**Kick-off: lunar navigation test rover**

Our lunar navigation group needs a rover that carries its positioning equipment across volcanic ground on Earth, so that software can be tried before a Moon mission. The first one goes straight to the field team. We expect to build three a year.

**Driving**
- 1 m/s on level sand, and turns on the spot.
- Climbs a 15° slope, and stands on it with the power off.
- Wheel slip must resemble a lunar rover's: no air or rubber in the tyres.
- Passes over a stone 150 mm high and 250 mm wide under its middle, and drives over fixed 25 mm stones at full speed.
- Runs for 2 hours at an average of 250 W.

**Size and load**
- At most 1.1 m long, 1.1 m wide and 1.5 m high, to fit our van.
- At most 75 kg without payload; four people lift it in.
- 5 kg of added instruments, which change from trial to trial.

**Navigation equipment**
- A satellite receiver with two antennas, at least 700 mm apart and above the rest of the rover.
- Two stereo cameras, 91 x 28 x 17.5 mm, with two M4 threads 75 mm apart. One looks at the ground close in front, beside an inertial unit. The other sits at least 0.9 m up and maps the ground 2 to 6 m ahead, held steady while the rover pitches or rolls by 10°.
- Three places for recording cameras, with 1/4-20 tripod threads to ISO 1222.

**Field use**
- Dry sand, fine dust, strong sun, 5 to 40 °C.
- One person changes a wheel with hand tools, without opening the drive to sand.
- An emergency stop takes the torque off every wheel and holds the rover, while the computers keep recording.

Processes and suppliers are open.

## Design

**What the ground asks of each wheel**

1. **Loads.** I aim at 60 kg, so 65 kg with payload: 65 × 9.81 / 4 = 160 N a wheel. For blows from stones I assume three times that, 480 N on one wheel.

2. **Four fixed wheels that skid to turn.** Steered wheels need four more motors and pivots. Six wheels of 300 mm take 900 of the 1,100 mm length and need two more drives. With a wheelbase of 690 and a track of 672, a turn at a friction of 0.6 to 0.7 asks 160 × 0.6 × 345/336 × 0.15 = 15 N m, up to 17 N m. A wheelbase of 800, which the length limit allows, would ask 20 N m at 0.7.

3. **Slope.** At 15°, with rolling resistance of 0.2, the rover needs 638 × (0.26 + 0.19) = 287 N. If the lower axle gives 70% of it, that is 287 × 0.7 × 0.15 / 2 = 15 N m a wheel. I set 18 N m running and 25 N m peak.

**A metal tyre that gives**

4. **Leaves and links.** A rigid metal wheel would pass every stone on to bearings and cameras. Instead, two rows of 36 kinked leaves, 0.61 mm stainless spring steel 301, join the hub to 36 hinged links of 0.76 mm stainless 304. The rows slant opposite ways, so torque is carried both ways. I estimate 8 mm of sink at 160 N, to be tested.

5. **Bump ring.** A PA12 ring stops the tread after about 14 mm, before the leaves are overbent: about 700 MPa in their knees, where full-hard 301 yields at 965. Their fatigue life is to be tested. Its spokes stand on the hub drum, so a blow bypasses the small hub pins.

**A drive that leaves the middle free**

6. **Motor inside the wheel.** Inboard of its plate, a 104 mm motor would reach to 116 mm from the centreline with its underside at 125 mm: in the stone's way. Inside the hub it clears everything.

7. **Torque chain.** A 170 W motor with a 21:1 planetary head gives 8.3 N m. The head is limited to 15 N m, so it can't give 25 N m alone. A 22-tooth pinion in a 50-tooth internal gear adds 2.27:1: 8.3 × 50/22 = 18.9 N m before gear loss, and 3,700 rpm / 47.7 gives 1.2 m/s. Peak tooth force is 11 / 0.0165 / cos 20° = 710 N, over the head's 600 N radial limit, so a milled bridge holds a second bearing on the shaft's tip.

8. **Wheel bearings.** Two thin 100 x 125 x 13 bearings, 61 mm apart, stand either side of the wheel's middle and keep its load off the gearhead. Their seats in the 6061 drum are 0.08 mm tight; from 20 to 60 °C the drum outgrows the steel by 11×10⁻⁶ × 125 × 40 = 0.055 mm, so seats of that size stay tight. The loosest R7 pair starts only 0.03 mm tight and loosens near 40 °C: the seat's limits must be narrowed before release.

9. **Closed hub.** The ring gear sits in a sealed cover of its own. The wheel slides off after the cap and six flange screws, and the gears stay shut in.

**Axles over the stones, springs beside the body**

10. **Portal axles.** A straight 63.5 mm tube at wheel centre would clear only 118 mm. Milled 12.7 mm drop plates lift it by 127 mm. A blow from ahead bends it by 480 × 125 = 60 N m, or 7 MPa in a section modulus of 8,240 mm³.

11. **Rods.** Two lower rods and two upper rods in a V leave each axle its bounce and roll. A blow at ground level on a braked wheel puts 240 × (324/104 + 336/211) = 1.13 kN lengthways into one lower rod, so about 1.2 kN along its slope; the M6 rod ends bear 6 kN.

12. **Cranks and lying dampers.** Upright dampers over the axle would have to hang from the frame's end rails and load their slot nuts. Push rods and bell cranks take the force to the body instead. Each spring is 6.15 N/mm and 26 mm compressed, so 160 N; arms of 70 and 121 mm turn that into 93 N in the push rod, for a sprung mass of about 32 kg. The axle moves about 35 mm each way.

**Body, arch and steady camera**

13. **Body.** A folded 3 mm 5052 tub holds the 25.2 V, 30 Ah battery low down, with drivers and power board. With LiFePO4 cells its case would hold only 20 Ah, and 30 Ah would cost 2.7 kg and a larger bay. Lithium-ion fits: 42 cells of 5 Ah, 22 mm thick and 71 mm tall, stand in one layer. They burn more easily when overheated, so the protection board stops charging above 45 °C and all current above 60 °C; how warm the tub gets in the sun is to be tested. Foam seals the lids, and a filtered fan blows inward, so the tub leaks outward.

14. **Slotted frame and arch.** A welded frame would be lighter in parts, but every new instrument would need drilling. 30 and 20 mm 6063 profile takes slot nuts anywhere along it. A single mast would need a boom of at least 350 mm to each antenna; two braced uprights carry the antennas 826 mm apart, and a crossbar for the camera.

15. **Gimbal.** Three direct-drive motors of 0.1 N m hold the upper camera. Even without balance, 61 g at 52.5 mm is only 0.03 N m about the roll axis. The pitch motor, on the other side of that axis, takes off more than half of this, and a 16 g weight balances the pitch, so the motors mainly hold against motion.

16. **Stop.** One contact of the button drops the drives' contactor. The other cuts the supply of brakes and torque-off inputs. Brakes of 0.4 N m hold 0.4 × 47.7 = 19 N m a wheel; the slope asks 6 N m, or 12 if only one axle grips. The computers have their own branch.

**Making three a year**

- Turned 6061: drums, housings, covers, caps; bearing seats are bored true to each other, holes drilled in jigs.
- Milled 6061: drop plates, bridges, crank blocks.
- Laser-cut sheet, folded where needed: tub, lids, brackets, rings. Folds keep to a few radii.
- Tread links (432 a year): turret-punched, then curled. Leaves (864 a year): laser-cut, then formed and tumbled to round their edges.
- Welded: axles, whose flanges are faced afterwards, and steel cranks.
- Sawn profile for frame and arch; printed ASA for outdoor mounts; sintered PA12 for gimbal arms and bump rings.
- Bought: gearmotors, ring gears, bearings, seals, dampers, rod ends, drivers, computers, battery.

**Cables**

- Each motor cable leaves its hub by a gland, runs to a coupler under the axle tube, and crosses to the body near the centreline with slack.
- Antenna leads run down the rear braces. Fine wires loop across the gimbal's yaw and roll joints.

**Assembly and service**

1. Build each hub: motor, pinion and bridge in the housing, then drum, bearings, retainer and greased gear cover.
2. Build wheels on a jig and slide them on.
3. Bolt plates and hubs to the axles.
4. Fit brackets, cranks, deck and dampers to the tub; hang the axles and set them parallel by their rod ends.
5. Fit electrics.
6. Square the arch on a table, bolt it on, add antennas, gimbal and cameras, then close the lids and test the stop with the wheels raised.

**Check against the brief**

- Size: met, 990 x 930 x 1,343 mm of 1,100 x 1,100 x 1,500.
- Mass, at most 75 kg: met at the 60 kg design mass; estimates by piece come nearer 64 kg, so weigh the first one.
- Speed: 1.2 m/s, or 1.15 with the tyre sunk by 8 mm. That gives 1 m/s on sand only while the wheels slip by less than 13%, or 9% on a nearly empty pack at 23 V: to be tested. More slip needs a faster gearmotor of equal torque.
- Turning and 15° slope: at 69 kg with payload the slope asks 16 N m of the 18, met. A turn can ask 18.2 N m, just over the running torque but under the 25 N m peak, so how long it may last must be worked out from the motors' heating; grip in loose sand, and turning on the slope, to be tested.
- Standing without power: brakes met; grip to be tested.
- Stone under the middle: met, about 180 mm for the 150 mm stone with springs and tyres fully compressed.
- 25 mm stones at full speed: to be tested.
- Tyres without air or rubber: met.
- Payload: 5 kg on the frame rails, met. Three times its 49 N on a rail's end gives 147 × 173 / 2,100 = 12 MPa; 6063-T6 yields at 170.
- Two hours at 250 W: met with a new pack, not shown for an old one in the cold. The pack holds 25.2 × 30 = 756 Wh; less a fifth for age and a tenth for cold, that leaves 544 Wh for the 500. Both losses are guesses, to be settled with the supplier's data before release. The 20 Ah of LiFePO4 would leave 369 Wh, or 1.5 hours. Holding the brakes off takes 25 W of the 250.
- Antennas: met, 826 mm apart (at least 700) and topmost. A recording camera on the top bar would stand in their view, so its tripod thread sits on the middle crossbar, which leaves about 150 mm of height for the camera.
- Upper camera: 1,024 mm up of the 900 needed, met. Aimed 18° down for 2 to 6 m, it keeps 12° of its 30° travel, enough for 10°. Its steadiness and field of view are to be tested.
- Lower camera, inertial unit and three tripod threads: mounts met, M4 at 75 mm and 1/4-20. The camera's axis meets the ground about 0.9 m ahead of the wheels; its near view must be worked out from its lens angle.
- Wheel change: met by layout, to be tried in the field.
- Emergency stop: met by circuit, to be tested.
- Dust: missed. The gimbal motors are unsealed and both computer boards lie on an open tray: the weakest points in blown sand. The boards need a closed cover, with ways out for their leads and for their 26 W at 40 °C still to be worked out, and the gimbal needs sealed motors, whose added friction must be tested against the camera's steadiness. The model that follows still has the open tray and the unsealed motors; both must change before its release. The seals of hubs and tub are to be tested.
- Heat: not shown. How warm hubs and tub get in sun and 40 °C air must be worked out, against 60 °C at bearing seats and battery, then tested.

design.py (build123d, millimetres) builds the pieces and their assembly, and ends with product, the parts list, where each made piece names the folder of its shop programs. Its other words: bodies: what moves as one, the first standing still; joins: how the copies of a body hold; joints: a tree, each at 0 in the pose drawn; stops: copies that meet at the end of a range; loops: pins that close a linkage; couples: gears, screws, belts and cables; rolls: how it runs on the floor; springs: their two ends; order: each copy with the way it comes from, and how far; show: about six seconds of the product at work; along: threaded on before the wire is fixed; carries: the load of its use; yearly: how many are made in a year; spec: the ratings, loads, sizes and flows of such a product; drives: what moves each axis; tools: tool points with their payload; harnesses: wires and cables with their ends, holds and runs, cut to length. Part 1 of 4:

FILE: design.py
"""Lunar navigation test rover: four spring wheels with hub drives, two portal axles on rods, and a braced antenna arch."""
import functools
import math

from build123d import *

# The rear is +x and the left side is -y. The front axle is the rear one, turned half round.

# Stock sheet and plate
FOIL, SKIN, THIN, ARM_T, SHEET, PLATE, THICK, SLAB = 0.61, 0.76, 1.52, 2.66, 3.04, 4.76, 6.35, 12.7
CLEAR = {3: 3.4, 4: 4.5, 5: 5.5, 6: 6.6, 8: 9}  # clearance holes, ISO 273
PITCH = {3: 0.5, 4: 0.7, 5: 0.8, 6: 1, 8: 1.25, 12: 1.5}
CLINCH_HOLE = {3: 4.2, 4: 5.4, 5: 6.4}
RIVET_HOLE, CLOSE_M4, FLAT_M4_D, CAP_SINK_D, DRUM_SINK_D, LEAD_IN = 4.1, 4.2, 8.96, 9.2, 9.4, 0.3

# Stance
AXLE_X, WHEEL_R, HUB_Y = 345, 150, 233  # HUB_Y: the drop plate's outer face, from which the hub's z runs outward

# Wheel, along the hub's z
WHEEL_Z, WHEEL_W, LINKS = 103, 118, 36
PIN_D, PIN_WALL, PIN_FLARE_D, EYE_R, CURL = 5, 0.5, 6.4, 2.6, 290
TREAD_PIN_R, HUB_PIN_R = 145.7, 80.5
LEAD_KNUCKLES, TRAIL_KNUCKLES = ((-9, 9), (53.2, 59), (-59, -53.2)), ((9.3, 22.5), (-22.5, -9.3), (47.1, 52.9), (-52.9, -47.1))
KNUCKLE_NOTCH = 3.8
CLEAT_L, CLEAT_W, CLEAT_H, CLEAT_R, CLEAT_SLANT, CLEAT_PITCH, CLEATS = 12, 4, 1.5, 1.5, 40, 19, 6
LEAF_Z, LEAF_W, LEAF_EYE_W, LEAF_NECK = 34.8, 36, 24, 8  # the wheel sinks 8 under its 160 N; it is drawn round and rigid
KNEE_R, KNEE_ANGLE, KNEE_BEND, LEAF_SWEEP = 110, 0, 6, 20
RING_D, RING_GAP, RING_HOLE_R, RING_SCREWS = 172, 94, 73, 6
WHEEL_POST_D, WHEEL_POST_THREAD = 7.938, 11
BUMP_R, BUMP_W, BUMP_RIM, BUMP_RIB, BUMP_SLEEVE = 128, 28, 5, 3, (5.5, 8.5)  # the tread meets it after 14, with 700 MPa in the leaves' knees
BUMP_BOSS_D, BUMP_FOOT_GAP, BUMP_LAND_W = 11, 0.25, 16  # its spokes stand on a land of the drum

# Hub drive, along the hub's z
HOUSING_D, HOUSING_BORE, FLANGE_H, FLANGE_SPIGOT, PILOT_D, FLANGE_BOLT_R = 100, 95, 14, 12, 20, 30
SEAL_D, SEAL_OD, SEAL_Z, SEAL_W = 110, 130, 46, 12
WEAR_T, WEAR_Z, WEAR_FLANGE_D, SHOULDER_D = 0.3, (43.5, 57), 125, 105  # from the shoulder a cone leads the lip onto the sleeve, DIN 3760
BEARING_D, BEARING_OD, BEARING_W, BEARING_Z = 100, 125, 13, (63, 124)  # thin-section ball bearing 61820 C3, seats h6 and R7: tight in aluminium to 60 C
SEAT_D, RELIEF_D, MOUTH_D, WAIST_BORE = BEARING_OD - 0.08, BEARING_OD + 0.2, 126.6, 119
RETAINER_Z, RETAINER_NIP, RETAINER_BORE = BEARING_Z[1] + BEARING_W, 0.6, 74  # the inner rings stand proud of the housing, also when each is 0.2 narrow
HOUSING_END, MOTOR_Z, HOUSING_SCREW_Z = RETAINER_Z - RETAINER_NIP, 130, 20
DRUM_D, DRUM_WAIST_D, DRUM_FLANGE_D, DRUM_Z = 135, 126, 154, (45, 168)
DRUM_WAISTS = ((80, WHEEL_Z - BUMP_LAND_W / 2), (WHEEL_Z + BUMP_LAND_W / 2, 120))
CAP_D, CAP_Z, CAP_T, CAP_SCREW_Z, CAP_RING_Z, CAP_GROOVE_D = 145, (155.5, 174), 3, 162, 153, 122.9
COVER_Z, COVER_BORE, COVER_SKIRT_BORE, COVER_SCREW_TURN = (150, 170.5), 80, 114, 30
MODULE, PINION_TEETH, RING_TEETH, BACKLASH = 1.5, 22, 50, 0.1
GEAR_D, GEAR_W, GEAR_Z, GEAR_BOLT_R, GEAR_SEAT, GEAR_TURN = 100, 15, 143, 45, 4, 25
MOTOR_OFFSET = MODULE * (RING_TEETH - PINION_TEETH) / 2
MOTOR_D, MOTOR_L, MOTOR_PILOT, MOTOR_BOLT_R, SHAFT_D, SHAFT_L = 50, 104, 25, 19, 12, 35
KEY_W, KEY_L, KEY_Z, KEY_SINK, KEYWAY = 4, 20, 17, 2.5, 1.8  # DIN 6885: depths in the shaft and in the pinion
PINION_Z, PINION_HUB, PINION_HUB_D, PINION_W, PINION_TIP_R, PINION_SCREW_Z = 134, 8.5, 22, 16, MODULE * (PINION_TEETH / 2 + 1), 5
TIP_OD, TIP_SEAT_D, TIP_W, TIP_Z = 21, 20.98, 5, 160  # ball bearing 6801 on the tip of the gearhead's shaft; it takes two thirds of the tooth force
BRIDGE_TOP, BRIDGE_R, BRIDGE_Y, BRIDGE_EYE_R, BRIDGE_LIP_D, BRIDGE_SINK = 166.5, 22, 8, 14, 19, (8, 11)
BRIDGE_SCREWS, BRIDGE_DOWELS, DOWEL_L, DOWEL_SLIP = ((-7, 7), (7, 7), (0, 22)), ((-16, 8), (16, 8)), 12, 4.03
RETAINER_BOLT_R = 43
GLAND_OFFSET = 24

# Axle
TUBE_Z, TUBE_D, TUBE_WALL = 277, 63.5, 3
DROP_W, DROP_TOP, TUBE_BOLTS = 84, 313, (70, 54)
TUBE_HALF = HUB_Y - SLAB - THICK
TUBE_SOCKET, SOCKET_D, TUBE_DOWELS = 2, TUBE_D + 0.4, ((-36, 16), (36, 16))
POST_Y, POST_TOP, POST_D, POST_L, POST_SEAT, POST_SEAT_D, POST_HOLE = 196, 314.5, 15.8, 13, 30.5, 16, 12

# Suspension of the rear right corner
BALL_W, SPACER_L, STUD_L, ROD_D, ROD_SETBACK, ROD_THREAD = 9, 5, 36, 11.112, 20, 18  # rod end ISO 12240-4, M6
BALL_OFF = BALL_W / 2 + SPACER_L
PIVOT_X, PIVOT_Z, CRANK_D, JOURNAL_D, JOURNAL_L, BUSH_D, CRANK_RANGE = 162, 286, 15.875, 9.95, 7.5, 12, 14
HEEL_L, HEEL_R = 27, 6  # the long arm's heel meets the tub at full droop
WEB_AT, WEB_H, WEB_TAB = 19, 16, 7  # between the short arms, from the pivot
BLOCK_Y, RAIL_Y = 216.5, 354
PUSH_TOP, PUSH_LOW = Vector(271, 247, 340), Vector(310, HUB_Y + BALL_OFF, 238)
LOWER_IN, LOWER_OUT = Vector(160, BLOCK_Y - BALL_OFF, 252), Vector(310, HUB_Y - SLAB - BALL_OFF, 220)
DAMPER_Y, DAMPER_Z, DAMPER_X, DAMPER_L, DAMPER_EYE_W, SLEEVE_D = 340, 356, 23, 135, 18, 8
SPRING_D, SPRING_WIRE, SPRING_L, SPRING_FREE, SPRING_COILS, SPRING_START = 30, 3.3, 80, 106, 10, 16
VEE_FLAT, VEE_R, VEE_WING, VEE_HOLE, VEE_Z, VEE_BALL_Z = 28, 6, 32, 20, (280, 352), 343
VEE_SCREWS, BLOCK_SCREWS = (294, VEE_BALL_Z), (LOWER_IN.Z, 304)  # one screw is level with the rods' balls, so that they don't pry on the tub's wall

# Body
TUB_X, TUB_Y, TUB_Z, TUB_LIP, BEND_R = 140, 320, (235, 374), 30, 4
SKIRT_Z, SKIRT_ANGLE, SKIRT_L = 281, 42, 47
WALL_RIVETS, WALL_RIVET_Y = (297, 317, 337), 301
BLOCK_THREAD, EAR_BLOCK_Z, EAR_BLOCK_H, EAR_BLOCK_L, EAR_BLOCK_SCREWS = 11, 254, 25.4, 60, (302, 322)
DECK_TOP = TUB_Z[1] + PLATE
DECK_SCREW_X, DECK_SCREW_Y, KEY_HOLE = 123.5, (-310, -80, 80, 310), 5
DECK_SCREWS = [(x, y) for x in (-DECK_SCREW_X, DECK_SCREW_X) for y in DECK_SCREW_Y]
RIM_W, RIM_H, RIM_T, RIM_TOP, RIM_RIVET_Z, RIM_RIVETS = 25.4, 38.1, 3.175, 390.6, 358.6, (-270, -130, 130, 270)
BAY_X, BAYS = 106, ((-305, -125), (-100, 100), (125, 305))
LID_X, LID_Y, LID_SCREW_X, LID_SCREW_Y = 138, (106, 320), 129, (130, 213, 296)
LID_TOP = RIM_TOP + THIN
LID_LIP_X, LID_SEAL_W, LID_SEAL_H, SKIRT_SEAL = 116, 9, 16, (6, 5)
CORNER_W, CORNER_H, CORNER_R = 28, 70, 2
ENTRY_Y, ENTRY_Z = 26, 260  # glands of the wheel cables
FAN_X, FAN_Z, FAN_S, FAN_PITCH, FAN_HOLE, GUARD_T, FILTER_T = -77, 312, 50, 40, 44, 2, 4
VENT_X, VENT_PITCH = 76, 22

# Frame and arch: 30 x 30 profile with slot 8, and 20 x 20 with slot 6
BIG, SMALL = 30, 20
SLOTS = {BIG: dict(mouth=8.2, lip=2.1, room=16.5, cheek=5.3, floor=9, core=6.8), SMALL: dict(mouth=6.2, lip=1.6, room=11, cheek=3.6, floor=6, core=4.2)}
FRAME_X, FRAME_Y, FRAME_TOP, POST_X, MAST_TOP = 305, 380, 450, 132, 1310
SIDE_Y, SPAN, RAIL_Z, MAST_X = FRAME_Y - BIG / 2, 2 * (FRAME_Y - BIG), FRAME_TOP - BIG / 2, -POST_X
BARS_Z = (860, 1114, MAST_TOP - SMALL / 2)
KNUCKLE = 14  # from a brace pivot to the faces that it joins
FRONT_BRACE = (Vector(-295, 0, FRAME_TOP + KNUCKLE), Vector(MAST_X - BIG / 2 - KNUCKLE, 0, 903))
REAR_BRACE = (Vector(293, 0, FRAME_TOP + KNUCKLE), Vector(MAST_X + BIG / 2 + KNUCKLE, 0, 1131))
BRACKETS = {BIG: dict(leg=28, width=20, wall=4.5, hole=18, d=6), SMALL: dict(leg=20, width=17, wall=3, hole=13, d=5)}
GUSSET, GUSSET_SCREWS = (118, 105), (35, 80)
FOOT = {BIG: 6, SMALL: 7}  # under the screws of printed pieces, so that a stock length fills its slot nut
MOUNT_ROWS = ((-63, 18, -6, 19, 3), (-42, 20, -7, 25, 5), (-22, 31, -10, 54, 13), (0, 51, -14, 100, 30))  # z, half x, y from, y to, corner
MOUNT_H, ANTENNA_OUT, ANTENNA_PITCH = 12, 48, 68
SADDLE_Y, RAIL_STRAPS, AXLE_TIES = 275, (-271, -188, -104, -32, 37, 241, 308), (-52, 0, 52)
SADDLE_H, SADDLE_SCREWS, SHOE_H, TRIPOD = 11, (-11, 11), 14, (6.35, 8, 8)  # tripod insert 1/4-20, ISO 1222: thread, outside, length
BRACE_STRAPS, COAX_STRAPS = {-1: (52,), 1: (52, 636, 718)}, (438, 664, 715)  # up the rear braces
RADIO_AT, RADIO_L, RADIO_D, RADIO_STRAP = 455, 190, 34, 525

# Gimbal, from the point under the middle of its crossbar
BUFFER_H, BUFFERS, GIMBAL_PLATE = 18, (54, 76), (70, 94)
SERVO_D, SERVO_H, SERVO_BOLT_R, YOKE_T = 35, 20, 11, 5
GIMBAL_DROP, ROLL_X, PITCH_X, PITCH_Y, GIMBAL_RANGE = 86, 40, -16, -38, 30
CAMERA_RISE, CAMERA_SLIDE, TRIM = 6, 3, (-12, 0, -18)  # camera and trim weight balance the pitch motor about all three axes
CAMERA, CAMERA_PITCH = (91, 28, 17.5), 75  # stereo camera, 75 between its lenses and between its two M4 holes
CAMERA_SOCKET = Vector(8, CAMERA[1] / 2, CAMERA[2] / 2)  # USB-C, in a long edge
SENSOR_AT, SENSOR_L, SENSOR_TILT = Vector(-298, 0, 476), 100, 25

# Electrics
BATTERY, BATTERY_Y, BATTERY_SCREWS, PLUG_BAY = (190, 165, 125), -212, (150, 110), (36, 55, 30)
DRIVER, DRIVER_X, DRIVER_SCREWS = (56, 44, 22), 32, 40
FUSE_AT, FUSE_SCREWS = (-10, -80), 36
BOARD, BOARD_Y, BOARD_RISE = (170, 120), 205, 12
BOARD_HOLES = [(x, y) for x in (-80, 0, 80) for y in (-55, 55)] + [(-80, 0), (0, 8), (80, 0)]
TRAY_X, TRAY_Y, TRAY_WALL, TRAY_SCREWS, TRAY_RISE = 116, 103, 58, (222, 150), 10
NAV_AT, NAV_HOLES, PLATFORM_AT, PLATFORM_HOLES = (40, -56), (92, 72), (55, 22), (78, 49)
GROMMETS, GROMMET_HOLE = [(x, 76) for x in (-25, 20, 65)], 20
ISOLATOR_AT, STOP_AT, RESET_AT, RESET_DEPTH = (-80, 30), (85, 155), (-85, 80), 24
CHARGE_AT, CHARGE_HOLE, CHARGE_DEPTH, CHARGE_PINS = (-80, -25), 16.2, 12, 7.6  # GX16 socket
RECEIVER, RECEIVER_AT, RECEIVER_SCREWS, BEZEL = (122, 128, 64), (-7, -223), (90, 90), 12
HANDLE_AT, HANDLE_PITCH = (-20, -134), 110
FLOOR_HOLES = ([(CLEAR[6], x * BATTERY_SCREWS[0] / 2, BATTERY_Y + y * BATTERY_SCREWS[1] / 2) for x in (-1, 1) for y in (-1, 1)]
               + [(CLEAR[4], x * DRIVER_X + k * DRIVER_SCREWS / 2, y * ENTRY_Y) for x in (-1, 1) for y in (-1, 1) for k in (-1, 1)]
               + [(CLEAR[4], FUSE_AT[0] + k * FUSE_SCREWS / 2, FUSE_AT[1]) for k in (-1, 1)]
               + [(CLINCH_HOLE[3], x, BOARD_Y + y) for x, y in BOARD_HOLES])
COUPLER_D, COUPLER_L = 16, 116


# ---------------------------------------------------------------- helpers

X, Y, Z = Vector(1, 0, 0), Vector(0, 1, 0), Vector(0, 0, 1)
UP, DOWN = (Align.CENTER, Align.CENTER, Align.MIN), (Align.CENTER, Align.CENTER, Align.MAX)


def polar(r, degrees, z=0):
    return Vector(r * math.cos(math.radians(degrees)), r * math.sin(math.radians(degrees)), z)


def at(point, z=Z, x=None):
    """The place whose origin is point and whose z axis is z."""
    z = Vector(z).normalized()
    x = Vector(x) if x is not None else (X if abs(z.X) < 0.9 else Y)
    return Location(Plane(Vector(point), x - z * x.dot(z), z))


def turned(points):
    """Half a section, (radius, z), to revolve about z."""
    return Face(Wire.make_polygon([(r, 0, z) for r, z in points]))


def strip(start, heading, thickness, path):
    """Section of a bent sheet. Its middle line leaves start along heading; path lists lengths and (angle, inner radius), left positive."""
    here, sides = Vector(start), ([], [])
    edge = lambda point, angle, side: point + polar(side * thickness / 2, angle + 90)
    first = Edge.make_line(edge(here, heading, 1), edge(here, heading, -1))
    for leg in path:
        if isinstance(leg, tuple):
            turn, radius = leg[0], math.copysign(leg[1] + thickness / 2, leg[0])
            centre = here + polar(radius, heading + 90)
            marks = [(centre + polar(radius, a - 90), a) for a in (heading, heading + turn / 2, heading + turn)]
        else:
            marks = [(here, heading), (here + polar(leg, heading), heading)]
        for edges, side in zip(sides, (1, -1)):
            points = [edge(*mark, side) for mark in marks]
            edges.append(Edge.make_three_point_arc(*points) if len(points) == 3 else Edge.make_line(*points))
        here, heading = marks[-1]
    face = Face(Wire([first, *sides[1], Edge.make_line(edge(here, heading, -1), edge(here, heading, 1)), *sides[0][::-1]]))
    return face if face.normal_at().Z > 0 else -face


def gear_outline(teeth, inner, outer, extra):
    """Flanks of involute teeth, 20 degrees, between two radii; extra is added to each tooth's thickness at the pitch circle."""
    pitch = MODULE * teeth / 2
    base, involute = pitch * math.cos(math.radians(20)), lambda a: math.tan(a) - a
    half = lambda r: math.degrees((math.pi * MODULE / 2 + extra) / 2 / pitch + involute(math.radians(20)) - involute(math.acos(min(base / r, 1))))
    low = max(inner, base)
    radii = ([inner] if inner < base else []) + [low + (outer - low) * k / 4 for k in range(5)]
    flanks = [(r, -half(r)) for r in radii] + [(r, half(r)) for r in radii[::-1]]
    return [tuple(polar(r, 360 * k / teeth + a))[:2] for k in range(teeth) for r, a in flanks]


def round_rim(radius, z, count=6, start=0):
    """Places round a cylinder, each with its z axis pointing outward."""
    return [at(polar(radius, a, z), polar(1, a), Z) for a in range(start, start + 360, 360 // count)]


def corners(dx, dy):
    return [(sx * dx / 2, sy * dy / 2) for sx in (-1, 1) for sy in (-1, 1)]


# ---------------------------------------------------------------- standard parts

def screw(d, length, head, key, top):
    with BuildPart() as part:
        revolve(turned([(0, -length), (0.39 * d, -length), (d / 2, 0.11 * d - length), *head, (0, top)]), Axis.Z)
        with BuildSketch(Plane.XY.offset(top)):
            RegularPolygon(key / 2, 6, major_radius=False)
        extrude(amount=-0.35 * d, mode=Mode.SUBTRACT)
    return part.part


def make_cap_screw(d, length):
    r = {3: 2.75, 4: 3.5, 5: 4.25, 6: 5, 8: 6.5}[d]
    return screw(d, length, [(d / 2, 0), (r, 0), (r, 0.9 * d), (0.9 * r, d)], {3: 2.5, 4: 3, 5: 4, 6: 5, 8: 6}[d], d)


def make_button_screw(d, length):
    r, h = {3: 2.85, 4: 3.8, 5: 4.75, 6: 5.25, 8: 7}[d], 0.55 * d
    return screw(d, length, [(d / 2, 0), (r, 0), (r, 0.15 * h), (0.78 * r, 0.62 * h), (0.5 * r, h)], {3: 2, 4: 2.5, 5: 3, 6: 4, 8: 5}[d], h)


def make_flat_screw(d, length):
    return screw(d, length, [(d / 2, -0.62 * d), (1.12 * d, 0)], {3: 2, 4: 2.5, 5: 3, 6: 4}[d], 0)


def make_set_screw(d, length):
    return screw(d, length, [(d / 2, 0)], d / 2, 0)


def nut(d, flats, height, collar=0):
    with BuildPart() as part:
        with BuildSketch():
            RegularPolygon(flats / 2, 6, major_radius=False)
        extrude(amount=height)
        if collar:
            Cylinder(0.46 * flats, height + collar, align=UP)
        Hole(d / 2)
    return part.part


def make_jam_nut():
    return nut(6, 10, 3)


def make_lock_nut():
    return nut(6, 10, 5.2, 1.8)


def make_gland_nut():
    return nut(12, 18, 6)


def make_clinch_nut(d):
    with BuildPart() as part:
        Cylinder({4: 7.9, 5: 8.7}[d] / 2, 2, align=UP)
        Cylinder(CLINCH_HOLE[d] / 2, 0.9, align=DOWN)
        Hole(d / 2)
    return part.part


def make_blind_rivet(grip=SHEET + RIM_T):
    with BuildPart() as part:
        revolve(turned([(0, 0.6), (1.2, 0.6), (1.2, 1.7), (2.7, 1.4), (4.2, 0.6), (4.2, 0), (2, 0), (2, -grip), (2.9, -grip - 0.6), (2.2, -grip - 4), (0, -grip - 5)]), Axis.Z)
    return part.part


def make_cable_gland():
    with BuildPart() as part:
        revolve(turned([(0, -8), (6, -8), (6, 5.5), (8.35, 5.5), (8.35, 16), (6, 22), (0, 22)]), Axis.Z)
        with BuildSketch():
            RegularPolygon(7.5, 6, major_radius=False)
        extrude(amount=3.5)
        Hole(3.25)
    return part.part


def make_rod_end_eye():
    with BuildPart() as part:
        Cylinder(10, 6.75, rotation=(90, 0, 0))
        chamfer(part.edges().filter_by(GeomType.CIRCLE), 0.8)
        revolve(turned([(0, -8), (3.3, -8), (3.3, -11), (3, -14), (3, 1 - STUD_L), (2.3, -STUD_L), (0, -STUD_L)]), Axis.Z)
        Sphere(6.38, rotation=(90, 0, 0), mode=Mode.SUBTRACT)
    return part.part


def make_rod_end_ball():
    with BuildPart() as part:
        Sphere(6.35)
        Box(13, 13, BALL_W, mode=Mode.INTERSECT)
        Hole(3)
    return part.part


def make_crank_bush():
    with BuildPart() as part:
        revolve(turned([(5, 1), (9, 1), (9, 0), (BUSH_D / 2, 0), (BUSH_D / 2, -5.2), (5.6, -6), (5, -6)]), Axis.Z)
    return part.part


def bearing_ring(bore, outside, width=BEARING_W, edge=0.6):
    with BuildPart() as part:
        Cylinder(outside / 2, width, align=UP)
        Hole(bore / 2)
        chamfer(part.edges().filter_by(GeomType.CIRCLE), edge)
    return part.part


def make_bearing_inner_ring():
    return bearing_ring(BEARING_D, 112.4)


def make_bearing_outer_ring():
    return bearing_ring(112.5, BEARING_OD)


def make_tip_bearing_inner_ring():
    return bearing_ring(SHAFT_D, 14.9, TIP_W, 0.3)


def make_tip_bearing_outer_ring():
    return bearing_ring(15, TIP_OD, TIP_W, 0.3)


def make_dowel():
    with BuildPart() as part:
        Cylinder(2, DOWEL_L, align=UP)
        chamfer(part.edges().filter_by(GeomType.CIRCLE), 0.4)
    return part.part


def make_hub_seal():
    """The dust lip lies at z = 0, the sprung lip further in."""
    r, lip = SEAL_OD / 2, SEAL_D / 2 + WEAR_T
    with BuildPart() as part:
        revolve(turned([(lip, 0), (r, 0), (r, SEAL_W), (r - 2, SEAL_W), (r - 2, 2), (lip + 3, 2), (lip + 3, 8), (lip, 7.5), (lip, 6.5), (lip + 1, 2), (lip, 0.6)]), Axis.Z)
    return part.part


def make_wear_sleeve():
    """Its flange stays on and shields the seal from sand."""
    r, bore, (z0, z1) = SEAL_D / 2, (SEAL_D - 0.09) / 2, WEAR_Z
    with BuildPart() as part:
        revolve(turned([(bore, z0), (WEAR_FLANGE_D / 2, z0), (WEAR_FLANGE_D / 2, z0 + WEAR_T), (r + WEAR_T, z0 + WEAR_T), (r + WEAR_T, z1 - 1), (r + 0.05, z1), (bore, z1)]), Axis.Z)
    return part.part


def make_cap_o_ring():
    with BuildPart() as part:
        Torus(62, 0.75)
    return part.part


# ---------------------------------------------------------------- wheel

LINK_PITCH = 2 * TREAD_PIN_R * math.sin(math.pi / LINKS)
CLEAT_PLACES = [((k - (CLEATS - 1) / 2) * CLEAT_PITCH, CLEAT_SLANT if k < CLEATS / 2 else -CLEAT_SLANT) for k in range(CLEATS)]


def make_tread_link():
    """A slat with curled knuckles and a chevron of embossed cleats. The pins lie along x in z = 0; +z is the ground side."""
    def cleat(x, slant, z):
        with BuildPart(mode=Mode.PRIVATE) as form:
            for rise, grow in ((0, CLEAT_H), (CLEAT_H, 0)):
                with BuildSketch(Plane((x, 0, z + rise))):
                    RectangleRounded(CLEAT_L + 2 * grow, CLEAT_W + 2 * grow, CLEAT_R + grow, rotation=slant)
            loft(ruled=True)
        return form.part

    ridges, hollows = ([cleat(x, slant, z) for x, slant in CLEAT_PLACES] for z in (EYE_R + SKIN, EYE_R))
    with BuildPart() as part:
        with Locations((0, 0, EYE_R)):
            Box(WHEEL_W, LINK_PITCH - 2 * KNUCKLE_NOTCH, SKIN, align=UP)
        for way, knuckles in ((1, LEAD_KNUCKLES), (-1, TRAIL_KNUCKLES)):
            curl = strip((0, EYE_R + SKIN / 2), 90 - 90 * way, SKIN, [LINK_PITCH / 2, (-way * CURL, EYE_R)])
            for x0, x1 in knuckles:
                extrude(Plane.YZ.offset(x0) * curl, x1 - x0)
        add(ridges)
        add(hollows, mode=Mode.SUBTRACT)
    return part.part


def make_spring_leaf():
    """A kinked leaf with an eye at each end, in the wheel's own coordinates."""
    hub, knee, tread = polar(HUB_PIN_R, 0), polar(KNEE_R, KNEE_ANGLE), polar(TREAD_PIN_R, LEAF_SWEEP)
    legs = []
    for a, ra, b, rb in ((hub, EYE_R, knee, KNEE_BEND), (knee, KNEE_BEND, tread, EYE_R)):
        span = b - a
        heading = math.degrees(math.atan2(span.Y, span.X) - math.asin((rb - ra) / span.length))
        legs.append((a + polar(ra, heading - 90), heading, math.sqrt(span.length ** 2 - (rb - ra) ** 2)))
    (root, inner, inner_l), (bend, outer, outer_l) = legs
    kink = (outer - inner, KNEE_BEND)
    with BuildPart() as part:
        extrude(strip(hub + polar(EYE_R + FOIL / 2, inner - CURL - 90), inner - CURL, FOIL, [(CURL, EYE_R), inner_l, kink, outer_l, (CURL, EYE_R)]), LEAF_EYE_W / 2, both=True)
        extrude(strip(knee + polar(KNEE_BEND + FOIL / 2, inner - 90), inner, FOIL, [kink]), LEAF_W / 2, both=True)
        # the leaf is widest at the knee, where it is bent most
        wings = ((root, inner, [(LEAF_NECK, LEAF_EYE_W), (inner_l - 6, LEAF_W), (inner_l, LEAF_W)]),
                 (bend, outer, [(0, LEAF_W), (outer_l / 2, LEAF_W), (outer_l - LEAF_NECK, LEAF_EYE_W)]))
        for start, heading, widths in wings:
            with BuildSketch(Plane(start, polar(1, heading), polar(1, heading - 90))):
                Polygon(*[(s, -w / 2) for s, w in widths], *[(s, w / 2) for s, w in widths[::-1]], align=None)
            extrude(amount=FOIL)
    return part.part


def flared_pin(grip):
    with BuildPart() as part:
        Cylinder(PIN_D / 2, grip)
        with Locations((0, 0, (grip + PIN_WALL) / 2), (0, 0, -(grip + PIN_WALL) / 2)):
            Cylinder(PIN_FLARE_D / 2, PIN_WALL)
        Hole(PIN_D / 2 - PIN_WALL)
    return part.part


def make_tread_pin():
    return flared_pin(WHEEL_W)


def make_hub_pin():
    return flared_pin(RING_GAP + 2 * SHEET)


def make_anchor_ring():
    with BuildPart() as part:
        with BuildSketch():
            Circle(RING_D / 2)
            Circle(DRUM_D / 2 + 0.12, mode=Mode.SUBTRACT)
            with PolarLocations(HUB_PIN_R, LINKS):
                Circle(EYE_R, mode=Mode.SUBTRACT)
            with PolarLocations(RING_HOLE_R, LINKS, 180 / LINKS):
                Circle(CLEAR[4] / 2, mode=Mode.SUBTRACT)
        extrude(amount=SHEET)
    return part.part


RING_Z = (WHEEL_Z - RING_GAP / 2, WHEEL_Z + RING_GAP / 2)
WHEEL_SEAT_Z = RING_Z[0] - SHEET
RING_SCREW_AT = [polar(RING_HOLE_R, 180 / LINKS + 360 * k / RING_SCREWS) for k in range(RING_SCREWS)]


def make_wheel_post():
    with BuildPart() as part:
        Cylinder(WHEEL_POST_D / 2, RING_GAP)
        chamfer(part.edges().filter_by(GeomType.CIRCLE), LEAD_IN)
        with Locations(*part.faces().filter_by(Axis.Z)):
            Hole(2, WHEEL_POST_THREAD)
    return part.part


def make_bump_ring():
    """Lies between the two rows of leaves and stops the tread on a stone: a spoke under each tread pin takes the blow to the drum.

    Its sleeves ride on the hub pins and keep the rows apart."""
    (bore, outside), foot = BUMP_SLEEVE, DRUM_D / 2 + BUMP_FOOT_GAP
    with BuildPart() as part:
        with BuildSketch():
            for r, mode in ((BUMP_R, Mode.ADD), (BUMP_R - BUMP_RIM, Mode.SUBTRACT), (HUB_PIN_R + BUMP_RIB / 2, Mode.ADD), (HUB_PIN_R - BUMP_RIB / 2, Mode.SUBTRACT)):
                Circle(r, mode=mode)
            with PolarLocations(foot, LINKS):
                Rectangle(BUMP_R - BUMP_RIM / 2 - foot, BUMP_RIB, align=(Align.MIN, Align.CENTER))
            with PolarLocations(HUB_PIN_R, LINKS):
                Circle(BUMP_BOSS_D / 2)
        extrude(amount=BUMP_W / 2, both=True)
        with PolarLocations(HUB_PIN_R, LINKS):
            Cylinder(outside / 2, 2 * LEAF_Z - LEAF_EYE_W - 0.6)
            Hole(bore / 2)
    return part.part


def make_hub_drum():
    """The bearings go in from each end against the shoulder between them. The wheel slides on from outside, up to the flange."""
    r, waist, flange, seat, relief, mouth, bore, seal = (d / 2 for d in (DRUM_D, DRUM_WAIST_D, DRUM_FLANGE_D, SEAT_D, RELIEF_D, MOUTH_D, WAIST_BORE, SEAL_OD))
    (z0, z1), step, near, far = DRUM_Z, SEAL_Z + SEAL_W, BEARING_Z[0] + BEARING_W, BEARING_Z[1]
    waists = [point for a, b in DRUM_WAISTS for point in ((r, a), (waist, a), (waist, b), (r, b))]
    with BuildPart() as part:
        revolve(turned([(seal + 0.5, z0), (flange - 0.5, z0), (flange, z0 + 0.5), (flange, WHEEL_SEAT_Z), (r, WHEEL_SEAT_Z), *waists,
                        (r, z1 - 0.5), (r - 0.5, z1), (mouth + 0.5, z1), (mouth, z1 - 0.5), (mouth, CAP_RING_Z + 5), (relief, CAP_RING_Z + 3),
                        (relief, RETAINER_Z + 2), (seat, RETAINER_Z + 1), (seat, far), (bore, far), (bore, near), (seat, near),
                        (seat, step + 1), (seat + 0.5, step), (seal, step), (seal, z0 + 1.5)]), Axis.Z)
        with PolarLocations(RING_HOLE_R, LINKS, 180 / LINKS):
            Hole(CLEAR[4] / 2)
        with Locations(*round_rim(r, CAP_SCREW_Z), *round_rim(r, CAP_SCREW_Z, start=COVER_SCREW_TURN)):
            Hole(CLOSE_M4 / 2, 6)  # close holes: the screws carry the wheel's torque as cross pins
        with Locations(*round_rim(r, CAP_SCREW_Z, start=COVER_SCREW_TURN)):
            CounterSinkHole(CLOSE_M4 / 2, DRUM_SINK_D / 2, 6, 90)
    return part.part


def make_hub_cap():
    r, bore, (z0, z1) = CAP_D / 2, DRUM_D / 2 + 0.05, CAP_Z
    with BuildPart() as part:
        revolve(turned([(0, z1), (r - 1, z1), (r, z1 - 1), (r, z0), (bore + 0.5, z0), (bore, z0 + 1), (bore, z1 - CAP_T), (0, z1 - CAP_T)]), Axis.Z)
        with Locations(*round_rim(r, CAP_SCREW_Z)):
            CounterSinkHole(CLOSE_M4 / 2, CAP_SINK_D / 2, 6, 90)
    return part.part


# ---------------------------------------------------------------- hub drive

GEAR_SCREW_AT = [polar(GEAR_BOLT_R, a) for a in range(0, 360, 60)]
RETAINER_SCREW_AT = [polar(RETAINER_BOLT_R, a) for a in range(18, 360, 72)]


def make_ring_gear():
    with BuildPart() as part:
        with BuildSketch():
            Circle(GEAR_D / 2)
            Polygon(*gear_outline(RING_TEETH, MODULE * (RING_TEETH / 2 - 1), MODULE * (RING_TEETH / 2 + 1.25), BACKLASH), align=None, mode=Mode.SUBTRACT)
        extrude(amount=GEAR_W)
        with Locations(*GEAR_SCREW_AT):
            Hole(2)
    return part.part


COVER_SINK_AT = [Rot(0, 0, GEAR_TURN) * Pos(p + Z * COVER_Z[1]) for p in GEAR_SCREW_AT]
COVER_THREAD_AT, COVER_THREAD = round_rim(MOUTH_D / 2, CAP_SCREW_Z, 360 // COVER_SCREW_TURN), 9.5


def make_gear_cover():
    """Carries the ring gear and closes the drum, so that the gears stay shut in when cap and wheel come off."""
    (z0, z1), end, back, seat, skirt, groove = COVER_Z, DRUM_Z[1], GEAR_Z + GEAR_W, GEAR_D / 2 + 0.03, COVER_SKIRT_BORE / 2, CAP_GROOVE_D / 2
    r, pilot, plug = DRUM_D / 2 - 0.2, MOUTH_D / 2 - 0.03, RELIEF_D / 2 - 0.06
    with BuildPart() as part:
        revolve(turned([(0, end), (COVER_BORE / 2, end), (COVER_BORE / 2, back), (seat, back), (seat, back - GEAR_SEAT + 0.5), (seat + 0.5, back - GEAR_SEAT),
                        (skirt, back - GEAR_SEAT), (skirt, z0), (plug - 0.5, z0), (plug, z0 + 1),
                        (plug, CAP_RING_Z - 1), (groove, CAP_RING_Z - 1), (groove, CAP_RING_Z + 1), (plug, CAP_RING_Z + 1),  # groove for a 1.5 cord
                        (plug, CAP_RING_Z + 4.5), (pilot, CAP_RING_Z + 5.5), (pilot, end), (r, end), (r, z1 - 0.5), (r - 0.5, z1), (0, z1)]), Axis.Z)
        with Locations(*COVER_SINK_AT):
            CounterSinkHole(CLOSE_M4 / 2, CAP_SINK_D / 2, z1 - back, 90)
        with Locations(*COVER_THREAD_AT):
            Hole(2, COVER_THREAD)
    return part.part


def pinion_blank():
    with BuildPart() as part:
        Cylinder(PINION_HUB_D / 2, PINION_HUB, align=UP)
        with Locations((0, 0, PINION_HUB)):
            Cylinder(PINION_TIP_R, PINION_W, align=UP)
    return part.part


def make_pinion():
    r = MODULE * PINION_TEETH / 2
    with BuildPart() as part:
        Cylinder(PINION_HUB_D / 2, PINION_HUB, align=UP)
        with BuildSketch(Plane.XY.offset(PINION_HUB)):
            Polygon(*gear_outline(PINION_TEETH, r - 1.25 * MODULE, PINION_TIP_R, -BACKLASH), align=None)
        extrude(amount=PINION_W)
        Hole(SHAFT_D / 2)
        Cone(SHAFT_D / 2 + 0.4, SHAFT_D / 2, 0.4, align=UP, mode=Mode.SUBTRACT)
        Box(SHAFT_D / 2 + KEYWAY, KEY_W, PINION_HUB + PINION_W, align=(Align.MIN, Align.CENTER, Align.MIN), mode=Mode.SUBTRACT)
        with Locations(at((0, PINION_HUB_D / 2, PINION_SCREW_Z), Y)):
            Hole(2, 7)
    return part.part


MOTOR_SCREW_AT = [polar(MOTOR_BOLT_R, a) for a in (45, 135, 225, 315)]
FLANGE_SCREW_AT = [polar(FLANGE_BOLT_R, a) for a in (35, 145, 215, 325)]
KEY_SEAT = at((SHAFT_D / 2 - KEY_SINK, 0, KEY_Z), X, Z)
SHAFT_COLLAR_R = SHAFT_D / 2 + 1.5


def make_gearmotor():
    """Planetary head, motor, brake and encoder, from the mounting face back."""
    r = MOTOR_D / 2
    with BuildPart() as part:
        revolve(turned([(0, -10), (SHAFT_COLLAR_R + 0.03, -10), (SHAFT_COLLAR_R + 0.03, 3), (MOTOR_PILOT / 2 - 0.5, 3), (MOTOR_PILOT / 2 - 0.01, 2.5), (MOTOR_PILOT / 2 - 0.01, 0),
                        (r, 0), (r, -86), (r - 7, -86), (r - 7, -MOTOR_L), (0, -MOTOR_L)]), Axis.Z)
        with Locations(*MOTOR_SCREW_AT):
            Hole(2, 8)
    return part.part


def make_gearmotor_shaft():
    with BuildPart() as part:
        revolve(turned([(0, -9.9), (SHAFT_COLLAR_R, -9.9), (SHAFT_COLLAR_R, PINION_Z - MOTOR_Z), (SHAFT_D / 2 - 0.01, PINION_Z - MOTOR_Z),
                        (SHAFT_D / 2 - 0.01, SHAFT_L - 0.5), (SHAFT_D / 2 - 0.5, SHAFT_L), (0, SHAFT_L)]), Axis.Z)
        with BuildSketch(Plane(KEY_SEAT)):
            SlotOverall(KEY_L, KEY_W)
        extrude(amount=KEY_W, mode=Mode.SUBTRACT)
    return part.part


def make_shaft_key():
    with BuildPart() as part:
        with BuildSketch():
            SlotOverall(KEY_L, KEY_W)
        extrude(amount=KEY_W)
    return part.part


def housing_blank():
    r, bore, land, inner, outer = HOUSING_D / 2, HOUSING_BORE / 2, SEAL_D / 2, BEARING_Z[0], BEARING_Z[1]
    with BuildPart() as part:
        revolve(turned([(0, MOTOR_Z), (bore, MOTOR_Z), (bore, FLANGE_H + 0.5), (bore + 0.5, FLANGE_H), (r, FLANGE_H), (r, WEAR_Z[0] - 5.5), (land, WEAR_Z[0] - 0.5),
                        (land, WEAR_Z[1]), (SHOULDER_D / 2, inner), (r, inner), (r, inner + BEARING_W + 1), (r - 0.3, inner + BEARING_W + 3),
                        (r - 0.3, outer - 3), (r, outer - 1), (r, HOUSING_END - 0.6), (r - 0.6, HOUSING_END), (0, HOUSING_END)]), Axis.Z)
    return part.part


def make_drive_housing():
    blank = housing_blank()
    with BuildPart() as part:
        add(blank)
        with Locations((0, -MOTOR_OFFSET, HOUSING_END)):
            Hole(MOTOR_PILOT / 2, 7)
            with Locations(*MOTOR_SCREW_AT):
                CounterSinkHole(CLEAR[4] / 2, CAP_SINK_D / 2, 7, 90)
        with Locations((0, 0, HOUSING_END)), Locations(*RETAINER_SCREW_AT, *BRIDGE_SCREWS, *BRIDGE_DOWELS):
            Hole(2, 7)
        with Locations(*round_rim(HOUSING_D / 2, HOUSING_SCREW_Z)):
            Hole(CLOSE_M4 / 2, 4)
    return part.part


def make_drive_flange():
    r, spigot, top, pilot = HOUSING_D / 2, HOUSING_BORE / 2 - 0.02, FLANGE_H + FLANGE_SPIGOT, PILOT_D / 2 - 0.02
    with BuildPart() as part:
        revolve(turned([(0, -4), (pilot - 0.5, -4), (pilot, -3.5), (pilot, 0), (r - 0.5, 0), (r, 0.5), (r, FLANGE_H - 0.4), (r - 0.4, FLANGE_H), (spigot, FLANGE_H),
                        (spigot, top - 0.6), (spigot - 0.6, top), (spigot - 8, top), (spigot - 8, FLANGE_H), (0, FLANGE_H)]), Axis.Z)
        with Locations(*FLANGE_SCREW_AT):
            Hole(3)
        with Locations((0, -GLAND_OFFSET)):
            Hole(6)
        with Locations(*round_rim(spigot, HOUSING_SCREW_Z)):
            Hole(2, 9)
    return part.part


def make_inner_spacer():
    """Faced to the measured width of the drum's shoulder."""
    with BuildPart() as part:
        Cylinder(BEARING_D / 2 + 3, BEARING_Z[1] - BEARING_Z[0] - BEARING_W, align=UP)
        Hole(BEARING_D / 2 + 0.1)
        chamfer(part.edges().filter_by(GeomType.CIRCLE), LEAD_IN)
    return part.part


def make_bearing_retainer():
    with BuildPart() as part:
        with BuildSketch():
            Circle(BEARING_D / 2 + 3)
            Circle(RETAINER_BORE / 2, mode=Mode.SUBTRACT)
            with Locations((0, -MOTOR_OFFSET)):
                Circle(PINION_TIP_R + 1, mode=Mode.SUBTRACT)  # passes the pinion
            with Locations(*RETAINER_SCREW_AT):
                Circle(CLEAR[4] / 2, mode=Mode.SUBTRACT)
        extrude(amount=SHEET)
    return part.part


def make_pinion_bridge():
    """Stands on the housing's end, inside the ring gear, and reaches over the pinion to the tip bearing. Its top lies in z = 0."""
    foot, eye, arm = Y * BRIDGE_Y, -Y * MOTOR_OFFSET, BRIDGE_TOP - TIP_Z
    lean = math.degrees(math.asin((BRIDGE_R - BRIDGE_EYE_R) / (foot - eye).length))
    with BuildPart() as part:
        with BuildSketch():
            for centre, r in ((foot, BRIDGE_R), (eye, BRIDGE_EYE_R)):
                with Locations(centre):
                    Circle(r)
            Polygon(eye + polar(BRIDGE_EYE_R, -lean), foot + polar(BRIDGE_R, -lean), foot + polar(BRIDGE_R, 180 + lean), eye + polar(BRIDGE_EYE_R, 180 + lean), align=None)
        extrude(amount=HOUSING_END - BRIDGE_TOP)
        with Locations((0, 0, -arm)):
            Box(HOUSING_D, HOUSING_D, HOUSING_D, align=(Align.CENTER, Align.MAX, Align.MAX), mode=Mode.SUBTRACT)
        with Locations(at(eye - Z * arm, -Z)):
            CounterBoreHole(BRIDGE_LIP_D / 2, TIP_SEAT_D / 2, TIP_W)
            Cone(TIP_SEAT_D / 2, TIP_SEAT_D / 2 + LEAD_IN, LEAD_IN, align=DOWN, mode=Mode.SUBTRACT)
        with Locations(*BRIDGE_SCREWS):
            CounterBoreHole(CLEAR[4] / 2, BRIDGE_SINK[0] / 2, BRIDGE_SINK[1])
        with Locations(*BRIDGE_DOWELS):
            Hole(DOWEL_SLIP / 2)
    return part.part


# ---------------------------------------------------------------- axle

TUBE_RISE = TUBE_Z - WHEEL_R
WINDOW_W, WINDOW_R, WINDOW, POCKET_LOW, POCKET_DEPTH = 54, 7, (102, 154), 56, 9
BALL_HOLES = [(side * (AXLE_X - ball.X), ball.Z - WHEEL_R) for side in (-1, 1) for ball in (PUSH_LOW, LOWER_OUT)]


def make_drop_plate():
    """Origin on the wheel's axis in the outer face, y up. The ball holes are on both edges, so one plate serves all four corners."""
    with BuildPart() as part:
        with BuildSketch() as outline:
            Rectangle(DROP_W, DROP_TOP - WHEEL_R, align=(Align.CENTER, Align.MIN))
            fillet(outline.vertices().group_by(Axis.Y)[-1], 2)
            Circle(DROP_W / 2)
        extrude(amount=-SLAB)
        for low, depth in ((POCKET_LOW, POCKET_DEPTH), (WINDOW[0], SLAB)):
            with BuildSketch():
                with Locations((0, (low + WINDOW[1]) / 2)):
                    RectangleRounded(WINDOW_W, WINDOW[1] - low, WINDOW_R)
            extrude(amount=-depth, mode=Mode.SUBTRACT)
        CounterSinkHole(PILOT_D / 2, PILOT_D / 2 + LEAD_IN, counter_sink_angle=90)
        with Locations((0, -GLAND_OFFSET)):
            Hole(10)
        with Locations(*FLANGE_SCREW_AT):
            Hole(CLEAR[6] / 2)
        with Locations(*BALL_HOLES):
            Hole(3)
        with Locations(*[(x, TUBE_RISE + y) for x, y in corners(*TUBE_BOLTS)]):
            Hole(2.5)
        with Locations(*[(x, TUBE_RISE + y) for x, y in TUBE_DOWELS]):
            Hole(2)
    return part.part


def make_axle_tube():
    with BuildPart() as part:
        with BuildSketch(Plane.XZ):
            Circle(TUBE_D / 2)
            Circle(TUBE_D / 2 - TUBE_WALL, mode=Mode.SUBTRACT)
        extrude(amount=TUBE_HALF + TUBE_SOCKET, both=True)
        with Locations((0, POST_Y, TUBE_D / 2), (0, -POST_Y, TUBE_D / 2)):
            CounterBoreHole(POST_HOLE / 2, POST_SEAT_D / 2, TUBE_D / 2 - POST_SEAT, 8)
    return part.part


def tube_flange_blank(thickness):
    with BuildPart() as part:
        with BuildSketch():
            RectangleRounded(DROP_W, 2 * (DROP_TOP - TUBE_Z), 2)
            Circle(TUBE_D / 2 - TUBE_WALL, mode=Mode.SUBTRACT)
        extrude(amount=thickness)
    return part.part


def make_tube_flange():
    """The tube stands in its socket. Its face and holes are machined after welding, in line with the other flange's."""
    blank = tube_flange_blank(THICK)
    with BuildPart() as part:
        add(blank)
        Hole(SOCKET_D / 2, TUBE_SOCKET)
        Cone(SOCKET_D / 2 + LEAD_IN, SOCKET_D / 2, LEAD_IN, align=UP, mode=Mode.SUBTRACT)
        with Locations(*corners(*TUBE_BOLTS)):
            Hole(CLEAR[5] / 2)
        with Locations(*TUBE_DOWELS):
            Hole(DOWEL_SLIP / 2)
    return part.part


def make_ball_post():
    """Its shoulder stands on a spot face of the tube. The weld leaves it soft, so the ball stands on a steel spacer on its flat top."""
    r, spigot, shoulder = POST_D / 2, POST_HOLE / 2 - 0.1, TUBE_Z + POST_SEAT - POST_TOP
    with BuildPart() as part:
        revolve(turned([(3, 0), (r - 0.5, 0), (r, -0.5), (r, shoulder), (spigot, shoulder), (spigot, 0.5 - POST_L), (spigot - 0.5, -POST_L), (3, -POST_L)]), Axis.Z)
    return part.part


# ---------------------------------------------------------------- suspension

VEE_WAY, VEE_NORMAL = polar(1, 45), polar(1, -45)  # along the right wing of the rod bracket, and off its inner face
VEE_SEAT = Vector(TUB_X + PLATE + VEE_R, VEE_FLAT / 2, VEE_BALL_Z) - VEE_NORMAL * VEE_R + VEE_WAY * VEE_HOLE
UPPER_IN, UPPER_OUT = VEE_SEAT + VEE_NORMAL * BALL_OFF, Vector(AXLE_X, POST_Y, POST_TOP + BALL_OFF)
DAMPER_IN, DAMPER_OUT = Vector(DAMPER_X, DAMPER_Y, DAMPER_Z), Vector(DAMPER_X + DAMPER_L, DAMPER_Y, DAMPER_Z)
CRANK_Y = (BLOCK_Y + SLAB + 1.2, RAIL_Y - 1.2)  # its shoulders stand 0.2 off the bushes' flanges


def link_rod(a, b):
    with BuildPart() as part:
        Cylinder(ROD_D / 2, (a - b).length - 2 * ROD_SETBACK)
        chamfer(part.edges().filter_by(GeomType.CIRCLE), 0.8)
        with Locations(*part.faces().filter_by(Axis.Z)):
            Hole(3, ROD_THREAD)
    return part.part


def make_upper_rod():
    return link_rod(UPPER_IN, UPPER_OUT)


def make_lower_rod():
    return link_rod(LOWER_IN, LOWER_OUT)


def make_push_rod():
    return link_rod(PUSH_TOP, PUSH_LOW)


def make_ball_spacer():
    with BuildPart() as part:
        revolve(turned([(3.1, 0), (5.5, 0), (5.5, 1.5), (4.4, 3.5), (4.4, SPACER_L), (3.1, SPACER_L)]), Axis.Z)
    return part.part


def make_rod_bracket():
    wing = strip((TUB_X + PLATE / 2, 0), 90, PLATE, [VEE_FLAT / 2, (-45, VEE_R), VEE_WING])
    with BuildPart() as part:
        extrude(Plane.XY.offset(VEE_Z[0]) * wing, VEE_Z[1] - VEE_Z[0])
        with Locations(at(VEE_SEAT, VEE_NORMAL)):
            Hole(CLEAR[6] / 2, PLATE)
        mirror(about=Plane.XZ)
        with Locations(*[at((TUB_X, 0, z), X) for z in VEE_SCREWS]):
            Hole(CLEAR[6] / 2, PLATE)
    return part.part


def make_crank_shaft():
    with BuildPart() as part:
        Cylinder(JOURNAL_D / 2, CRANK_Y[1] - CRANK_Y[0] + 2 * JOURNAL_L)
        chamfer(part.edges().filter_by(GeomType.CIRCLE), 0.6)
        Cylinder(CRANK_D / 2, CRANK_Y[1] - CRANK_Y[0])
    return part.part


def crank_arm(tip, holes, heel=None, web=False):
    length = math.hypot(tip.X - PIVOT_X, tip.Z - PIVOT_Z)
    lean = math.degrees(math.asin((14 - 9) / length))
    with BuildPart() as part:
        with BuildSketch():
            Circle(14)
            with Locations((length, 0)):
                Circle(9)
            Polygon(polar(14, lean - 90), polar(9, lean - 90) + X * length, polar(9, 90 - lean) + X * length, polar(14, 90 - lean), align=None)
            if heel:
                SlotCenterPoint(heel / 2, heel, 2 * HEEL_R)
            Circle(CRANK_D / 2 + 0.1, mode=Mode.SUBTRACT)
            with Locations((length, 0)):
                Circle(3.15, mode=Mode.SUBTRACT)
            with Locations(*[(length * (k + 1) / (holes + 1) + 3, 0) for k in range(holes)]):
                SlotOverall(19, 9, mode=Mode.SUBTRACT)
            if web:
                with Locations((WEB_AT, 0)):
                    Rectangle(WEB_TAB + 0.3, ARM_T + 0.3, mode=Mode.SUBTRACT)
        extrude(amount=ARM_T)
    return part.part

def make_long_arm():
    rise = math.degrees(math.atan2(PUSH_TOP.Z - PIVOT_Z, PUSH_TOP.X - PIVOT_X))
    back = math.degrees(math.asin((PIVOT_X - TUB_X - HEEL_R) / HEEL_L))
    return crank_arm(PUSH_TOP, 3, polar(HEEL_L, 270 - back - rise + CRANK_RANGE))


def make_short_arm():
    return crank_arm(DAMPER_OUT, 1, web=True)


def make_arm_web():
    """Its tabs stand in the two short arms, and its shoulders space them for the damper's eye."""
    with BuildPart() as part:
        with BuildSketch():
            Rectangle(WEB_H, DAMPER_EYE_W)
            Rectangle(WEB_TAB, DAMPER_EYE_W + 4)
        extrude(amount=ARM_T / 2, both=True)
    return part.part


def make_crank_block():
    """Carries the crank's inner bush and the lower rod's ball. Its x and y are the rover's x and z."""
    with BuildPart() as part:
        with BuildSketch() as outline:
            Polygon((TUB_X, 242), (167, 242), (176, 252), (176, 294), (158, 312), (TUB_X, 312), align=None)
            fillet(outline.vertices().filter_by(lambda v: v.X > TUB_X), 6)
        extrude(amount=SLAB / 2, both=True)
        with Locations((PIVOT_X, PIVOT_Z)):
            Hole(BUSH_D / 2)
        with Locations((LOWER_IN.X, LOWER_IN.Z)):
            Hole(3)
        with Locations(*[at((TUB_X, z, 0), -X) for z in BLOCK_SCREWS]):
            Hole(2.5, BLOCK_THREAD)
    return part.part


EAR_SCREW_AT = [(TUB_X + SLAB / 2, EAR_BLOCK_Z + dz) for dz in (-6.5, 6.5)]


def make_ear_block():
    """Origin in the end that meets the side rail, z outward."""
    with BuildPart() as part:
        Box(SLAB, EAR_BLOCK_H, EAR_BLOCK_L, align=DOWN)
        with Locations(*[(0, z - EAR_BLOCK_Z) for _, z in EAR_SCREW_AT]):
            Hole(2.5, 12)
        with Locations(*[at((0, 0, y - RAIL_Y), X) for y in EAR_BLOCK_SCREWS]):
            Hole(2.5)
    return part.part


def make_side_rail():
    """Its x and y are the rover's x and z; z is outward."""
    half = [(148, 230), (180, 269), (180, 300), (138, 300), (92, 241)]
    with BuildPart() as part:
        with BuildSketch() as outline:
            Polygon(*half, *[(-x, y) for x, y in half[::-1]], align=None)
            fillet(outline.vertices(), 3.5)
        extrude(amount=THICK)
        with Locations((PIVOT_X, PIVOT_Z), (-PIVOT_X, PIVOT_Z)):
            Hole(BUSH_D / 2)
        with Locations(*[(side * x, z, THICK) for side in (-1, 1) for x, z in EAR_SCREW_AT]):
            CounterSinkHole(CLEAR[5] / 2, 5.6, counter_sink_angle=90)
    return part.part


def damper_half(profile):
    with BuildPart() as part:
        revolve(turned(profile), Axis.Z)
        Cylinder(8, 12, rotation=(90, 0, 0))
        Cylinder(5.5, DAMPER_EYE_W - 0.2, rotation=(90, 0, 0))
        Cylinder(SLEEVE_D / 2 + 0.03, DAMPER_EYE_W, rotation=(90, 0, 0), mode=Mode.SUBTRACT)
    return part.part


def make_eye_sleeve():
    """The screw tightens on it, and the damper's eye turns on it."""
    with BuildPart() as part:
        Cylinder(SLEEVE_D / 2, DAMPER_EYE_W)
        Hole(3.05)
    return part.part


def damper_length(degrees):
    return (Vector(PIVOT_X, DAMPER_Y, PIVOT_Z) + (DAMPER_OUT - Vector(PIVOT_X, DAMPER_Y, PIVOT_Z)).rotate(Axis.Y, -degrees) - DAMPER_IN).length


PISTON = (68, 76)  # from the inner eye
COLLAR_Z = DAMPER_L - SPRING_START - SPRING_L


def make_damper_rod():
    """The inner eye with its spring seat, rod and piston."""
    seat, spigot, (a, b) = SPRING_START, SPRING_D / 2 - SPRING_WIRE - 0.1, PISTON
    return damper_half([(0, 6), (5, 6), (5, seat - 3), (15.5, seat - 3), (15.5, seat), (spigot, seat), (spigot, seat + 3), (spigot - 1, seat + 4),
                        (4, seat + 4), (4, a), (8.47, a), (8.47, b), (0, b)])


def make_damper_body():
    """The outer eye with the oil cylinder, whose ends stop the piston."""
    floor, gland = damper_length(CRANK_RANGE) - PISTON[1], damper_length(-CRANK_RANGE) - PISTON[0]
    return damper_half([(0, 6), (5, 6), (5, 18), (11, 22), (11, gland + 12), (4.03, gland + 12), (4.03, gland), (8.5, gland), (8.5, floor), (0, floor)])


def make_spring_collar():
    with BuildPart() as part:
        Cylinder(15.5, 6, align=DOWN)
        Hole(11)
        with PolarLocations(16, 6):
            Hole(2)
    return part.part


def make_coil_spring():
    with BuildPart() as part:
        Cylinder(SPRING_D / 2, SPRING_L, align=UP)
        Hole(SPRING_D / 2 - SPRING_WIRE)
    return part.part


# ---------------------------------------------------------------- body

def make_tub():
    (low, top), corner = TUB_Z, BEND_R + SHEET
    half = strip((0, low + SHEET / 2), 0, SHEET, [TUB_X - corner, (90, BEND_R), top - low - 2 * corner, (90, BEND_R), TUB_LIP - corner])
    wall_holes = [(CLEAR[6], 0, z) for z in VEE_SCREWS] + [(RIVET_HOLE, y, RIM_RIVET_Z) for y in RIM_RIVETS]
    for side in (-1, 1):
        wall_holes += [(CLEAR[5], side * (BLOCK_Y + SLAB / 2), z) for z in BLOCK_SCREWS] + [(CLEAR[5], side * y, EAR_BLOCK_Z) for y in EAR_BLOCK_SCREWS]
        wall_holes += [(RIVET_HOLE, side * WALL_RIVET_Y, z) for z in WALL_RIVETS] + [(12.3, side * ENTRY_Y, ENTRY_Z)]
    with BuildPart() as part:
        extrude(Plane.XZ * half, RAIL_Y, both=True)
        mirror(about=Plane.YZ)
        with BuildSketch(Plane.YZ):  # the walls end along the side walls and their skirts
            Polygon((RAIL_Y, low + 10), (RAIL_Y, top), (TUB_Y - CORNER_R, top), (TUB_Y - CORNER_R, SKIRT_Z), (TUB_Y, SKIRT_Z), align=None)
            mirror(about=Plane.YZ)
            for d, y, z in wall_holes:
                with Locations((y, z)):
                    Circle(d / 2)
        extrude(amount=TUB_X, both=True, mode=Mode.SUBTRACT)
        with Locations(*[(x, y, top) for x, y in DECK_SCREWS]):
            Hole(CLINCH_HOLE[5] / 2, SHEET)
        for d, x, y in FLOOR_HOLES:
            with Locations((x, y, low)):
                Hole(d / 2, SHEET)
    return part.part


def side_wall(fan):
    """As it stands on the right side, its outer face in y = 0."""
    flat, top = TUB_X - 2 * SHEET - BEND_R, TUB_Z[1]
    with BuildPart() as part:
        with BuildSketch(Plane.XZ):
            Polygon((0, SKIRT_Z), (flat - 3, SKIRT_Z), (flat - 3, SKIRT_Z + 7), (flat, SKIRT_Z + 7), (flat, top - 9), (flat - 3, top - 9), (flat - 3, top - 3.5),
                    (TUB_X - TUB_LIP - 1, top - 3.5), (TUB_X - TUB_LIP - 1, top - 0.3), (0, top - 0.3), align=None)
        extrude(amount=SHEET)
        extrude(Plane.XY.offset(SKIRT_Z + 7) * strip((flat, -SHEET / 2), 0, SHEET, [(-90, BEND_R), 21]), top - 9 - SKIRT_Z - 7)
        extrude(Plane.YZ * strip((-SHEET / 2, SKIRT_Z), -90, SHEET, [(SKIRT_ANGLE, BEND_R), SKIRT_L]), TUB_X - SHEET - 0.5)
        mirror(about=Plane.YZ)
        with BuildSketch(Plane.XZ):
            if fan:
                with Locations((FAN_X, FAN_Z)):
                    Circle(FAN_HOLE / 2)
                    with Locations(*corners(FAN_PITCH, FAN_PITCH)):
                        Circle(CLEAR[4] / 2)
            else:
                with Locations((-VENT_X, DAMPER_Z), (VENT_X, DAMPER_Z)), GridLocations(VENT_PITCH, 0, 3, 1):
                    SlotOverall(16, 6)  # air outlets behind the springs
        extrude(amount=SHEET, mode=Mode.SUBTRACT)
        with Locations(*[at((0, WALL_RIVET_Y - TUB_Y, z), X) for z in WALL_RIVETS]):
            Hole(RIVET_HOLE / 2)
    return part.part


def make_left_wall():
    return side_wall(fan=False)


def make_right_wall():
    return side_wall(fan=True)


def make_corner_cover():
    """Closes the seam between a side wall and the tub. Origin on the corner, at the middle rivet; turned over, it serves the other hand."""
    leg = CORNER_W - THIN - CORNER_R
    with BuildPart() as part:
        extrude(strip((THIN / 2, THIN - CORNER_W), 90, THIN, [leg, (90, CORNER_R), leg]), CORNER_H / 2, both=True)
        with Locations(*[at((0, WALL_RIVET_Y - TUB_Y, z - WALL_RIVETS[1]), X) for z in WALL_RIVETS]):
            Hole(RIVET_HOLE / 2)
    return part.part


def make_skirt_seal():
    with BuildPart() as part:
        Box(2 * (TUB_X - SHEET - BEND_R), *SKIRT_SEAL, align=UP)
    return part.part


def make_vent_filter():
    with BuildPart() as part:
        Box(3 * VENT_PITCH + 6, 18, FILTER_T, align=UP)
    return part.part
